**Kick-off: 1.5 ml snap-cap microcentrifuge tube**

Molecular biology laboratories mix, warm, spin and store small samples in throwaway tubes, hundreds a day per bench. We want our own clear 1.5 ml tube with a snap cap that cannot get lost. We plan 100 million a year, at one US cent each ex works.

**Use**
- Hold 1.5 ml with the cap shut. Show levels at 0.1, 0.5, 1.0 and 1.5 ml, within 5%.
- Gather solids in one small, visible spot when spun.
- Let a pipette tip, 8 mm across at the mouth and 1 mm at its end, reach the bottom.
- Shut with no more than 40 N and open with no more than 25 N from a thumb.
- Give room for a pen: 6 x 12 mm on the side and 8 mm across on top.
- Weigh no more than 1.2 g.

**Fit**
- Customers' rotors, racks and heat blocks have round holes of 11.0 to 11.6 mm in a flat face, with 38 mm free below it. The tube hangs in them.
- Shut and seen from above, it stays within 15 x 22 mm.

**Loads and environment**
- 18,000 x g in a 45° fixed-angle rotor, filled with 1.5 ml of liquid at 1.2 g/ml.
- Stays shut and tight from a -80 °C freezer to a 100 °C heat block.
- Autoclaved open at 121 °C for 20 minutes. Wiped with 70% ethanol or bleach.
- Nothing that touches the sample may shed or dissolve into it.

**Making**
The maker is a clean-room plastics moulder. Its tool parts can move only along the press's own axis, since there is no room for sideways movement between closely packed cavities. No hand work on single tubes.

---

## What the rotor does to a one-gram tube

The spin is the hard load. A full tube weighs about 1.0 + 1.5 × 1.2 = 2.8 g. At 18,000 x g that is 0.0028 × 18,000 × 9.81 = 494 N, and in a 45° rotor 494 × cos 45° = 350 N pulls along the tube's axis. The tube hangs in its hole, so its rim carries this.

The thumb sets the other limit. The cap must hold against trapped air, yet open below 25 N. At one cent, every extra piece and every extra gram counts.

## One piece or two

A screw cap seals well, but it is a second moulding that needs joining. A separate snap cap on a pin hinge also needs assembly. The cent decides for tube, strap and cap in one shot, with no gasket.

That narrows the material. Polystyrene softens below 121 °C. High-density polyethylene is cloudy and close to melting in the autoclave. Polycarbonate would crack as a thin strap folded again and again. Medical polypropylene is clear enough in a thin wall, stands the wipes and the autoclave, and makes a lasting hinge. The sample then touches only this one plastic.

## Getting 1.5 ml and a point into 38 mm

The barrel is 10.8 mm at the top, which leaves 0.2 mm in the smallest hole. It narrows to 10.45 mm at 19 mm above the tip, about half a degree of draft a side.

A round-bottomed cylinder would hold plenty but spread the pellet. A cone all the way up would gather it well but hold only about 1.0 ml under the plug. So the lower 19 mm is a cone of 18° included angle and the rest is barrel: 0.54 + 1.05 = 1.59 ml below the plug.

The wall is 0.8 mm. At the shoulder the spinning liquid presses with roughly 2.9 MPa, so the hoop stress is 2.9 × 4.43 / 0.8 = 16 MPa, against a yield of about 33 MPa. The floor is 1.1 mm, because the pressure is highest there and the gate is there too. The rounded tip keeps a flat of about 0.8 mm for that gate.

## Hanging on the rim

A 13 mm flange, 1 mm thick, spans the holes. Alone it is too weak. In an 11.6 mm hole the load acts about 0.72 mm outside the neck, so 350 × 0.72 / (π × 10.8) = 7.4 N·mm per mm, and on a 1 mm section that is 45 MPa. A solid 1.6 mm rim would be stiff, but it puts a thick, shrinking ring right round the mouth, where the seal needs its size.

Ten lugs, 0.6 mm high, give the depth in places only. With a lug under it, the flange sees about 35 N × 0.72 mm / 1.06 mm³ = 24 MPa. The hinge root reaches equally deep and carries its share. With it, feet 1.3 mm wide would offer 10.7 mm² round an 11.6 mm hole: 33 MPa, right at the yield, so the lugs might keep a set. The feet are therefore 2 mm wide. The eight clear of the hinge add 8 × 0.7 × 0.65 = 3.6 mm², which gives 350 / 14.3 = 24 MPa, and 17 MPa round an 11.0 mm hole. The tube then hangs 37.4 mm deep.

A 0.55 mm blend under the flange backs up the wall where the lead-in cuts into it. About 0.7 mm is left there. The blend starts just above the feet, so it does not foul the hole.

## A seal that is also the latch

A hollow plug, 3.5 mm long, ends in a flared lip of 9.4 mm. The mouth starts at 10.45 mm, so the lip may arrive 0.5 mm off centre, and a long 6 mm blend leads it down to a 9.1 mm throat. There it is squeezed by 0.3 mm. It then drops into a 9.2 mm groove and stays squeezed by 0.2 mm, which is the seal.

The catch is only 0.05 mm a side, on an 18° ramp. A catch of 0.3 mm a side, as on a snap arm, would need a throat of 8.6 mm. The squeeze would rise from 0.3 to 0.8 mm, and the closing force with it by about 2.7 times.

The plug wall tapers from 0.65 to 0.6 mm, then flares and thins to about 0.4 mm at the lip, so that the lip gives rather than the thumb. Throat and groove are held to ±0.045 mm on diameter; the rest of the tube does not need that.

The cap's rim lands on the flange and stops the plug. A tab overhangs the flange by 2.7 mm, with a 0.9 mm bevel for the nail. Measured from the hinge, the thumb has a lever of 18.9 / 10.6 = 1.8 over the lip.

## The strap

When shut, the strap's two ends stand 1.7 mm apart. A half circle between them is 2.7 mm long; the strap is 3.5 mm, and the spare 0.8 mm lets the plug centre itself. It is 0.3 mm thick and 4 mm wide. Bent to a radius of 0.85 mm, its skin stretches by 0.15 / 0.85 = 18%. Polypropylene survives this because the melt runs along the strap and lines up its chains, but the strap takes some set at the first closing. Thick wedges on flange and cap keep the bending in the strap.

## A tool that opens along one line

At 100 million a year the answer is a many-cavity injection mould. The cap is moulded open and level with the rim, plug upward, so bore and plug draw the same way and nothing moves sideways. The cap's edge is drafted 5° both ways from a parting plane level with the flange's underside.

The lip is an undercut of 4.8%. A separate pin inside the plug draws first, so the lip can fold inward as it is stripped warm. The groove's undercut is 1.1%.

The cap plate is 1.5 mm thick, cored to 0.9 mm inside the plug and in a trough round it. The trough stops short of the tab, which stays solid for the thumb.

The level marks stand 0.03 mm proud and the frosted writing patches 0.02 mm, with ramped upper and lower edges on the tube. The shrinking wall frees them from the one-piece cavity.

## From pellet to bag

The tube has no bought parts. The mould fills from the tip, up the barrel and through the strap into the cap. After cooling, the plug's pin draws, the cavity leaves, and the tube is stripped off its core. Samples are tried for cap force, leaks and spinning, and the tubes are bagged open. Nothing is assembled.

## Check against the brief

Two changes named below are not yet in the model: it still has the lip of about 0.4 mm, and its tab has no hook.

- **Volume:** met, 1.59 ml under the plug.
- **Level marks:** within 1% as drawn; moulded tubes to be tested.
- **Pellet spot:** met; the cone leads to a clear floor about 3 mm across, and in a 45° rotor the farthest point lies on its 1.6 mm rounding.
- **Pipette:** met; the throat is 9.1 mm and the bore is clear to the floor.
- **Thumb forces:** missed for a tight pair, and to be tested for the rest. I estimate just under 30 N to shut and 20 N to open. A tight lip in a tight groove may exceed both limits, and a dry one comes close to them. The lip's wall must be thinned until even a tight pair shut dry stays within them, and its seal in a loose groove tested again. How thin is to be found on trial mouldings.
- **Writing room:** met, 7.2 x 15.5 mm and 10 mm across.
- **Cap that cannot get lost:** met by the strap; its life over many openings is to be tested.
- **Mass:** met, about 1,115 mm³ × 0.9 = 1.0 g.
- **Holes:** met, 10.8 mm across and 37.4 mm deep.
- **Plan size:** met, 13 x 19.75 mm. In holes pitched at 17 mm, shut tubes must be turned so that tab and hinge miss their neighbours.
- **18,000 x g:** to be tested. The feet see 24 MPa in the widest hole, against a yield of about 33 MPa. A swing-out rotor, which pulls with the full 494 N, is not covered.
- **Staying shut at -80 °C:** to be tested. The hinge must not be worked while deep-frozen.
- **Staying shut at 100 °C:** missed without a cap clip. Air and steam push with about 0.13 MPa × 66 mm² = 9 N on softened plastic. A lip that a thumb can open will not hold that, and a hot cap that springs open can scald, so before release the tab needs a hook that catches the flange and is pushed free before lifting. It must clear the lugs and end above their feet, or the tube would hang on it in the rotor. Its spring, its catch and its width are still to be worked out, for the gap between the lugs under the tab is only about 1.7 mm wide at the rim. Its hold when hot and its thumb forces are to be tested.
- **Autoclave and wipes:** polypropylene stands ethanol and bleach, and does not melt at 121 °C. That lip and groove keep their size through 20 minutes, with the cap open, is not shown: both must be measured before and after, and the seal tried again, before release.
- **Clean contact:** to be tested for traces in the sample, which touches only medical polypropylene.
- **One cent:** not costed; resin, press time, mould and bagging must be priced before the tool is ordered. One shot, thin walls and no assembly serve it.
- **Tool movement and hand work:** met for the tube without its hook, which must draw along the press's axis too.

design.py (build123d, millimetres) builds the pieces and their assembly, and ends with product, the parts list, where each made piece names the folder of its shop programs. Its other words: bodies: what moves as one, the first standing still; holds_by: the pair that keeps a setting, or hand, or load; stops: copies that meet at the end of a range; order: each copy with the way it comes from, and how far; show: about six seconds of the product at work; stands: false if it is held, hung or bolted down; tube: a soft hose that may be pinched shut; limbs: a latch, tab or flap that bends as part of its piece; yearly: how many are made in a year; spec: the ratings, loads, sizes and flows of such a product; tolerances: datums, sizes and fits that matter, by piece.

FILE: design.py
"""1.5 ml snap-cap microcentrifuge tube: tube, strap and cap are one PP moulding."""
from math import asin, cos, degrees, radians, sin, tan

from build123d import *


HEIGHT = 39
BARREL_D = 10.8
SHOULDER_Z = 19
SHOULDER_D = 10.45  # gives the barrel half a degree of draft
TIP_D, TIP_R = 4.4, 2.1  # the cone's end before it is rounded, and the rounding
WALL = 0.8
FLOOR, FLOOR_R = 1.1, 1.6
FLANGE_D, FLANGE_T, FLANGE_R = 13, 1, 0.25
NECK_R = 0.55  # blend under the flange, which keeps the wall whole behind the lead-in
LUGS, LUG_H, LUG_TAPER = 10, 0.6, 0.05
LUG_ROOT_W, LUG_FOOT_W = 2.4, 2  # broad enough for the full tube to hang on them at top speed

# Mouth
MOUTH_D, LEAD_IN, LEAD_IN_BLEND = 10.45, 1.7, 6  # the long blend squeezes the lip gently
GROOVE_W, GROOVE_RAMP = 0.5, 0.15
THROAT_D = 9.1  # the lip snaps through it, 0.3 larger
GROOVE_D = 9.2  # the seated lip stays 0.2 larger, which is the seal
SEAL_BAND = [-0.045, 0.045]  # on the diameters of throat and groove; the stripped lip keeps the usual moulding band

# Scale and writing patches: engraved in the polished cavity, so low that the shrinking wall frees them
MARKS = {0.1: (8.1, 3.4), 0.5: (18.3, 5), 1.0: (26.3, 5), 1.5: (34, 5)}  # ml: height of that level, length of its mark
MARK_W, MARK_PROUD = 0.8, 0.03
PATCH_W, PATCH_H, PATCH_Z = 7.2, 15.5, 21
CAP_PATCH_D, FROST = 10, 0.02

# Living hinge
ROOT_L, ROOT_DROP, ROOT_NOSE, ROOT_R = 2.3, 0.3, 0.3, 0.3
STRAP_L, STRAP_W, STRAP_T = 3.5, 4, 0.3
SHUT, FOLDED_BACK = 180, -100  # the plate lands on the rim; the tab is about to touch the barrel
HANGING = -35

# Cap
CAP_T, CAP_DRAFT, CAP_R = 1.5, 5, 0.3
DECK_T, RIM_W, TROUGH_ARC = 0.9, 0.8, 260  # the plate is cored out inside the plug and round it
TAB_L, TAB_R, TAB_BEVEL = 2.7, 3.5, 0.9
PLUG_D, PLUG_L, PLUG_DRAFT = 9, 3.5, 0.6
LIP_D, LIP_W, LIP_NOSE, LIP_BACK, LIP_R = 9.4, 0.1, 0.1, 0.7, 0.1
PLUG_WALL, PLUG_END_W = 0.6, 0.25  # past the waist the inside flares too, so that the lip yields to a thumb

NECK_Z = HEIGHT - FLANGE_T
SEAT = NECK_Z - LUG_H  # how deep the tube goes into a rotor
LIP_Z = PLUG_L - LIP_NOSE - LIP_W  # from the rim to the lip's back edge
ROOT_END = FLANGE_D / 2 + ROOT_L
HINGE_X = -ROOT_END - STRAP_L / 2
CAP_X = 2 * HINGE_X
DECK_Z = DECK_T - CAP_T
PLUG_LEAN = tan(radians(PLUG_DRAFT))
WAIST = (PLUG_D / 2 - (LIP_Z - LIP_BACK) * PLUG_LEAN, LIP_Z - LIP_BACK)  # (radius, z) where the plug starts to flare
PLUG_MOUTH_D = LIP_D - 2 * (LIP_NOSE + PLUG_END_W)


def side(z, depth=0):
    """The point (radius, z) that lies so deep under the outside of cone or barrel."""
    end_d, end_z = (TIP_D, 0) if z < SHOULDER_Z else (BARREL_D, NECK_Z)
    d = SHOULDER_D + (end_d - SHOULDER_D) * (z - SHOULDER_Z) / (end_z - SHOULDER_Z)
    return d / 2 - depth, z


def corners(sketch, *points):
    return [sketch.vertices().sort_by_distance((*point, 0))[0] for point in points]


def bore():
    """The room inside the tube: floor, cone, barrel, snap groove and lead-in. The shut lip lies against the groove's upper ramp."""
    floor, throat = side(FLOOR, WALL), (THROAT_D / 2, HEIGHT - LEAD_IN)
    low, high = HEIGHT - LIP_Z - GROOVE_W, HEIGHT - LIP_Z
    groove = [side(low - GROOVE_RAMP, WALL), (GROOVE_D / 2, low), (GROOVE_D / 2, high), (THROAT_D / 2, high + GROOVE_RAMP)]
    with BuildPart() as room:
        with BuildSketch(Plane.XZ) as half:
            Polygon((0, FLOOR), floor, side(SHOULDER_Z, WALL), *groove, throat, (MOUTH_D / 2, HEIGHT), (0, HEIGHT), align=None)
            fillet(corners(half, floor), FLOOR_R)
            fillet(corners(half, throat), LEAD_IN_BLEND)
        revolve(axis=Axis.Z)
    return room.part


def relief(low, high, width, proud, facing):
    """A low field on the outside, with ramped edges."""
    arc = 2 * degrees(asin(width / 2 / side(low)[0]))
    with BuildPart() as field:
        with BuildSketch(Plane.XZ.rotated((0, 0, facing - arc / 2))):
            Polygon(side(low - proud, proud), side(low + proud, -proud),
                    side(high - proud, -proud), side(high + proud, proud), align=None)
        revolve(axis=Axis.Z, revolution_arc=arc)
    return field.part


def lug():
    """One of the feet under the flange, on which the tube hangs in a rotor."""
    with BuildPart() as tooth:
        with BuildSketch(Plane.XZ):
            Polygon((-LUG_FOOT_W / 2, SEAT), (LUG_FOOT_W / 2, SEAT), (LUG_ROOT_W / 2, NECK_Z), (-LUG_ROOT_W / 2, NECK_Z), align=None)
        extrude(amount=FLANGE_D)
        with BuildSketch(Plane.XZ):
            Polygon(side(SEAT, WALL), (FLANGE_D / 2 - LUG_TAPER, SEAT), (FLANGE_D / 2, NECK_Z), side(NECK_Z, WALL), align=None)
        revolve(axis=Axis.Z, mode=Mode.INTERSECT)
    return tooth.part


def half_hinge(depth):
    """A root wedge and half of the strap, along +X, under the face where cap and flange meet at z = 0."""
    start, top, under = THROAT_D / 2, STRAP_T - FLANGE_T, -FLANGE_T
    with BuildPart() as hinge:
        with BuildSketch(Plane.XZ) as wedge:
            Polygon((start, -depth), (FLANGE_D / 2, -depth), (ROOT_END, under), (-HINGE_X, under), (-HINGE_X, top),
                    (ROOT_END, top), (ROOT_END - ROOT_NOSE, -ROOT_DROP), (start, -ROOT_DROP), align=None)
            fillet(corners(wedge, (ROOT_END, top)), ROOT_R)
        extrude(amount=STRAP_W / 2, both=True)
    return hinge.part


def plug_hollow():
    """The room inside the plug, from the deck to its flared end."""
    inner = WAIST[0] - PLUG_WALL
    floor = (inner - (WAIST[1] - DECK_Z) * PLUG_LEAN, DECK_Z)
    with BuildPart() as room:
        with BuildSketch(Plane.XZ) as half:
            Polygon((0, DECK_Z), floor, (inner, WAIST[1]), (PLUG_MOUTH_D / 2, PLUG_L), (0, PLUG_L), align=None)
            fillet(corners(half, floor), CAP_R)
        revolve(axis=Axis.Z)
    return room.part


def cap():
    """Plate, lift tab and plug. The face that lands on the flange is at z = 0, the hinge toward +X."""
    r, tip = FLANGE_D / 2, -FLANGE_D / 2 - TAB_L
    flank = asin((r - TAB_R) / (-tip - TAB_R))
    tangents = [(-r * sin(flank), r * cos(flank)), (tip + TAB_R - TAB_R * sin(flank), TAB_R * cos(flank))]
    slant = (CAP_R - DECK_Z) * tan(radians(CAP_DRAFT))
    floor = [(PLUG_D / 2 + slant, DECK_Z), (r - RIM_W - slant, DECK_Z)]
    lip = [WAIST, (LIP_D / 2, LIP_Z), (LIP_D / 2, LIP_Z + LIP_W), (LIP_D / 2 - LIP_NOSE, PLUG_L)]
    with BuildPart() as lid:
        # Plate and tab, drafted both ways from the parting line
        with BuildSketch(Plane.XY.offset(-FLANGE_T)):
            Circle(r)
            Polygon(*tangents, *[(x, -y) for x, y in tangents[::-1]], align=None)
            with Locations((tip + TAB_R, 0)):
                Circle(TAB_R)
        extrude(amount=FLANGE_T, taper=CAP_DRAFT)
        extrude(lid.faces().sort_by(Axis.Z)[0], amount=CAP_T - FLANGE_T, taper=CAP_DRAFT)
        levels = lid.edges().group_by(Axis.Z)
        fillet(levels[0] + levels[-1], CAP_R)
        add(half_hinge(CAP_T))
        # Bevel that lets a thumbnail under the tab
        with BuildSketch(Plane.XZ):
            Polygon((tip, -FLANGE_T), (tip + TAB_BEVEL, 0), (tip, 0), align=None)
        extrude(amount=r, both=True, mode=Mode.SUBTRACT)
        # Plug with its sealing lip
        with BuildSketch(Plane.XZ) as plug:
            Polygon((0, 0), (PLUG_D / 2, 0), *lip, (0, PLUG_L), align=None)
            fillet(corners(plug, *lip), LIP_R)
        revolve(axis=Axis.Z)
        fillet(lid.edges().filter_by(GeomType.CIRCLE).sort_by_distance((0, 0, 0))[0], CAP_R)
        # Trough round the plug: the rim that is left lands on the flange, and the tab stays solid to bear the thumb
        with BuildSketch(Plane.XZ.rotated((0, 0, -TROUGH_ARC / 2))) as trough:
            Polygon(*floor, (r - RIM_W, CAP_R), (PLUG_D / 2, CAP_R), align=None)
            fillet(corners(trough, *floor), CAP_R)
        revolve(axis=Axis.Z, revolution_arc=TROUGH_ARC, mode=Mode.SUBTRACT)
        add(plug_hollow(), mode=Mode.SUBTRACT)
        # Frosted writing patch on top
        with BuildSketch(Plane.XY.offset(-CAP_T)):
            Circle(CAP_PATCH_D / 2)
        extrude(amount=-FROST)
    return lid.part


def make_tube():
    rim = (FLANGE_D / 2, HEIGHT)
    with BuildPart() as tube:
        with BuildSketch(Plane.XZ) as half:
            Polygon((0, 0), side(0), side(SHOULDER_Z), side(NECK_Z), (FLANGE_D / 2, NECK_Z), rim, (0, HEIGHT), align=None)
            fillet(corners(half, side(0)), TIP_R)
            fillet(corners(half, side(NECK_Z)), NECK_R)
            fillet(corners(half, rim), FLANGE_R)
        revolve(axis=Axis.Z)
        with PolarLocations(0, LUGS):
            add(lug())
        add(Pos(0, 0, HEIGHT) * Rot(0, 0, 180) * half_hinge(HEIGHT - SEAT))
        add(bore(), mode=Mode.SUBTRACT)
        # Graduations in front, frosted writing patch behind
        for z, length in MARKS.values():
            add(relief(z - MARK_W / 2, z + MARK_W / 2, length, MARK_PROUD, facing=-90))
        add(relief(PATCH_Z, PATCH_Z + PATCH_H, PATCH_W, FROST, facing=90))
        add(Pos(CAP_X, 0, HEIGHT) * cap())
    return tube.part


if __name__ == "__main__":
    assembly = Compound(children=[
        Location() * make_tube(),  # Tube-1
    ])

CAP_TOP = [CAP_X, 0, HEIGHT - CAP_T]
UNDER_TAB = [CAP_X - FLANGE_D / 2 - TAB_L + TAB_BEVEL, 0, HEIGHT]
ON_FLANGE = [0, -FLANGE_D / 2, HEIGHT - FLANGE_T / 2]
ON_BARREL = [0, -BARREL_D / 2, PATCH_Z + PATCH_H / 2]
AJAR = SHUT - 20  # the plug stands just over the mouth
SWUNG_CLEAR = SHUT - 120  # a pipette has room
REACH = HEIGHT - 2 * FLOOR  # the pipette tip stops short of the floor

product = {
    "name": "1.5 ml snap-cap microcentrifuge tube",
    "yearly": 100_000_000,
    "pieces": {"Tube": {"folder": "tube", "material": "PP medical", "finish": "clear"}},
    "bodies": {"tube": ["Tube-1"]},
    # The lip holds the cap only when shut; open, it is free on the strap, which takes some set at the first closing.
    "limbs": [{"name": "cap", "of": "Tube-1", "box": [[CAP_X - FLANGE_D, -FLANGE_D, NECK_Z - CAP_T], [HINGE_X, FLANGE_D, HEIGHT + 2 * PLUG_L]],
               "at": [HINGE_X, 0, HEIGHT], "axis": [0, 1, 0], "range": [FOLDED_BACK, SHUT], "holds_by": ["cap", "Tube-1"]}],
    "stops": [{"joint": "cap", "at": SHUT, "between": ["cap", "Tube-1"]}],
    "order": [{"put": ["Tube-1"]}],
    "show": [{"move": {"cap": HANGING}, "seconds": 0.6}, {"move": {"cap": AJAR}, "seconds": 1.6}, {"move": {"cap": SHUT}, "seconds": 1.2},
             {"move": {"cap": AJAR}, "seconds": 1.2}, {"move": {"cap": HANGING}, "seconds": 1.4}],
    "stands": False,
    "tolerances": {"Tube": {"features": [
        {"at": [0, 0, HEIGHT - LIP_Z + 2 * GROOVE_RAMP], "d": THROAT_D, "size": SEAL_BAND},
        {"at": [0, 0, HEIGHT - LIP_Z - GROOVE_W / 2], "d": GROOVE_D, "size": SEAL_BAND}]}},
    "spec": {
        "mates": [["Tube-1", "tube 1.5"]],
        "wetted": ["Tube-1"], "meets": ["water", "ethanol", "bleach", "autoclave"],
        "range_c": [-80, 121],  # 100 in use, with a clip on the cap near boiling; 121 only in the autoclave, cap open
        "rcf": 18000,  # in a fixed-angle rotor, hanging on its lugs with its side against the bore
        "grams": 1.0,
        "acts": [
            {"act": "lift", "mate": "bench", "from": 0, "to": 50, "grip": "Tube-1", "at": ON_BARREL,
             "by": ["weight"], "curve": [[0, 0.01], [50, 0.01]], "source": "worked"},
            {"act": "raise onto a pipette tip", "mate": "tip 200", "from": 0, "to": REACH, "grip": "Tube-1", "at": ON_BARREL,
             "by": ["weight"], "curve": [[0, 0.01], [REACH, 0.01]], "source": "worked"},
            {"act": "snap cap close", "joint": "cap", "from": 0, "to": SHUT, "grip": "cap", "at": CAP_TOP, "hold": "Tube-1",
             "by": [["cap", "Tube-1"]], "source": "worked",
             "curve": [[0, 0], [162, 0.5], [172, 12], [175, 27], [177, 24], [179, 18], [179.9, -4], [SHUT, 10]]},
            {"act": "tube into hole", "mate": "tube 1.5 hole", "from": SEAT, "to": 0, "grip": "Tube-1", "at": ON_FLANGE,
             "by": ["weight"], "curve": [[SEAT, -0.01], [0, -0.01]], "source": "worked"},
            {"act": "tube from hole", "mate": "tube 1.5 hole", "from": 0, "to": SEAT, "grip": "Tube-1", "at": ON_FLANGE,
             "by": ["weight"], "curve": [[0, 0.01], [SEAT, 0.01]], "source": "worked"},
            {"act": "snap cap open", "joint": "cap", "from": SHUT, "to": SWUNG_CLEAR, "grip": "cap", "at": UNDER_TAB, "hold": "Tube-1",
             "by": [["cap", "Tube-1"]], "source": "worked",
             "curve": [[SHUT, 15], [179.3, 20], [178, 12], [175, 5], [170, 0.5], [165, -0.3], [SWUNG_CLEAR, -0.1]]},
        ],
    },
}
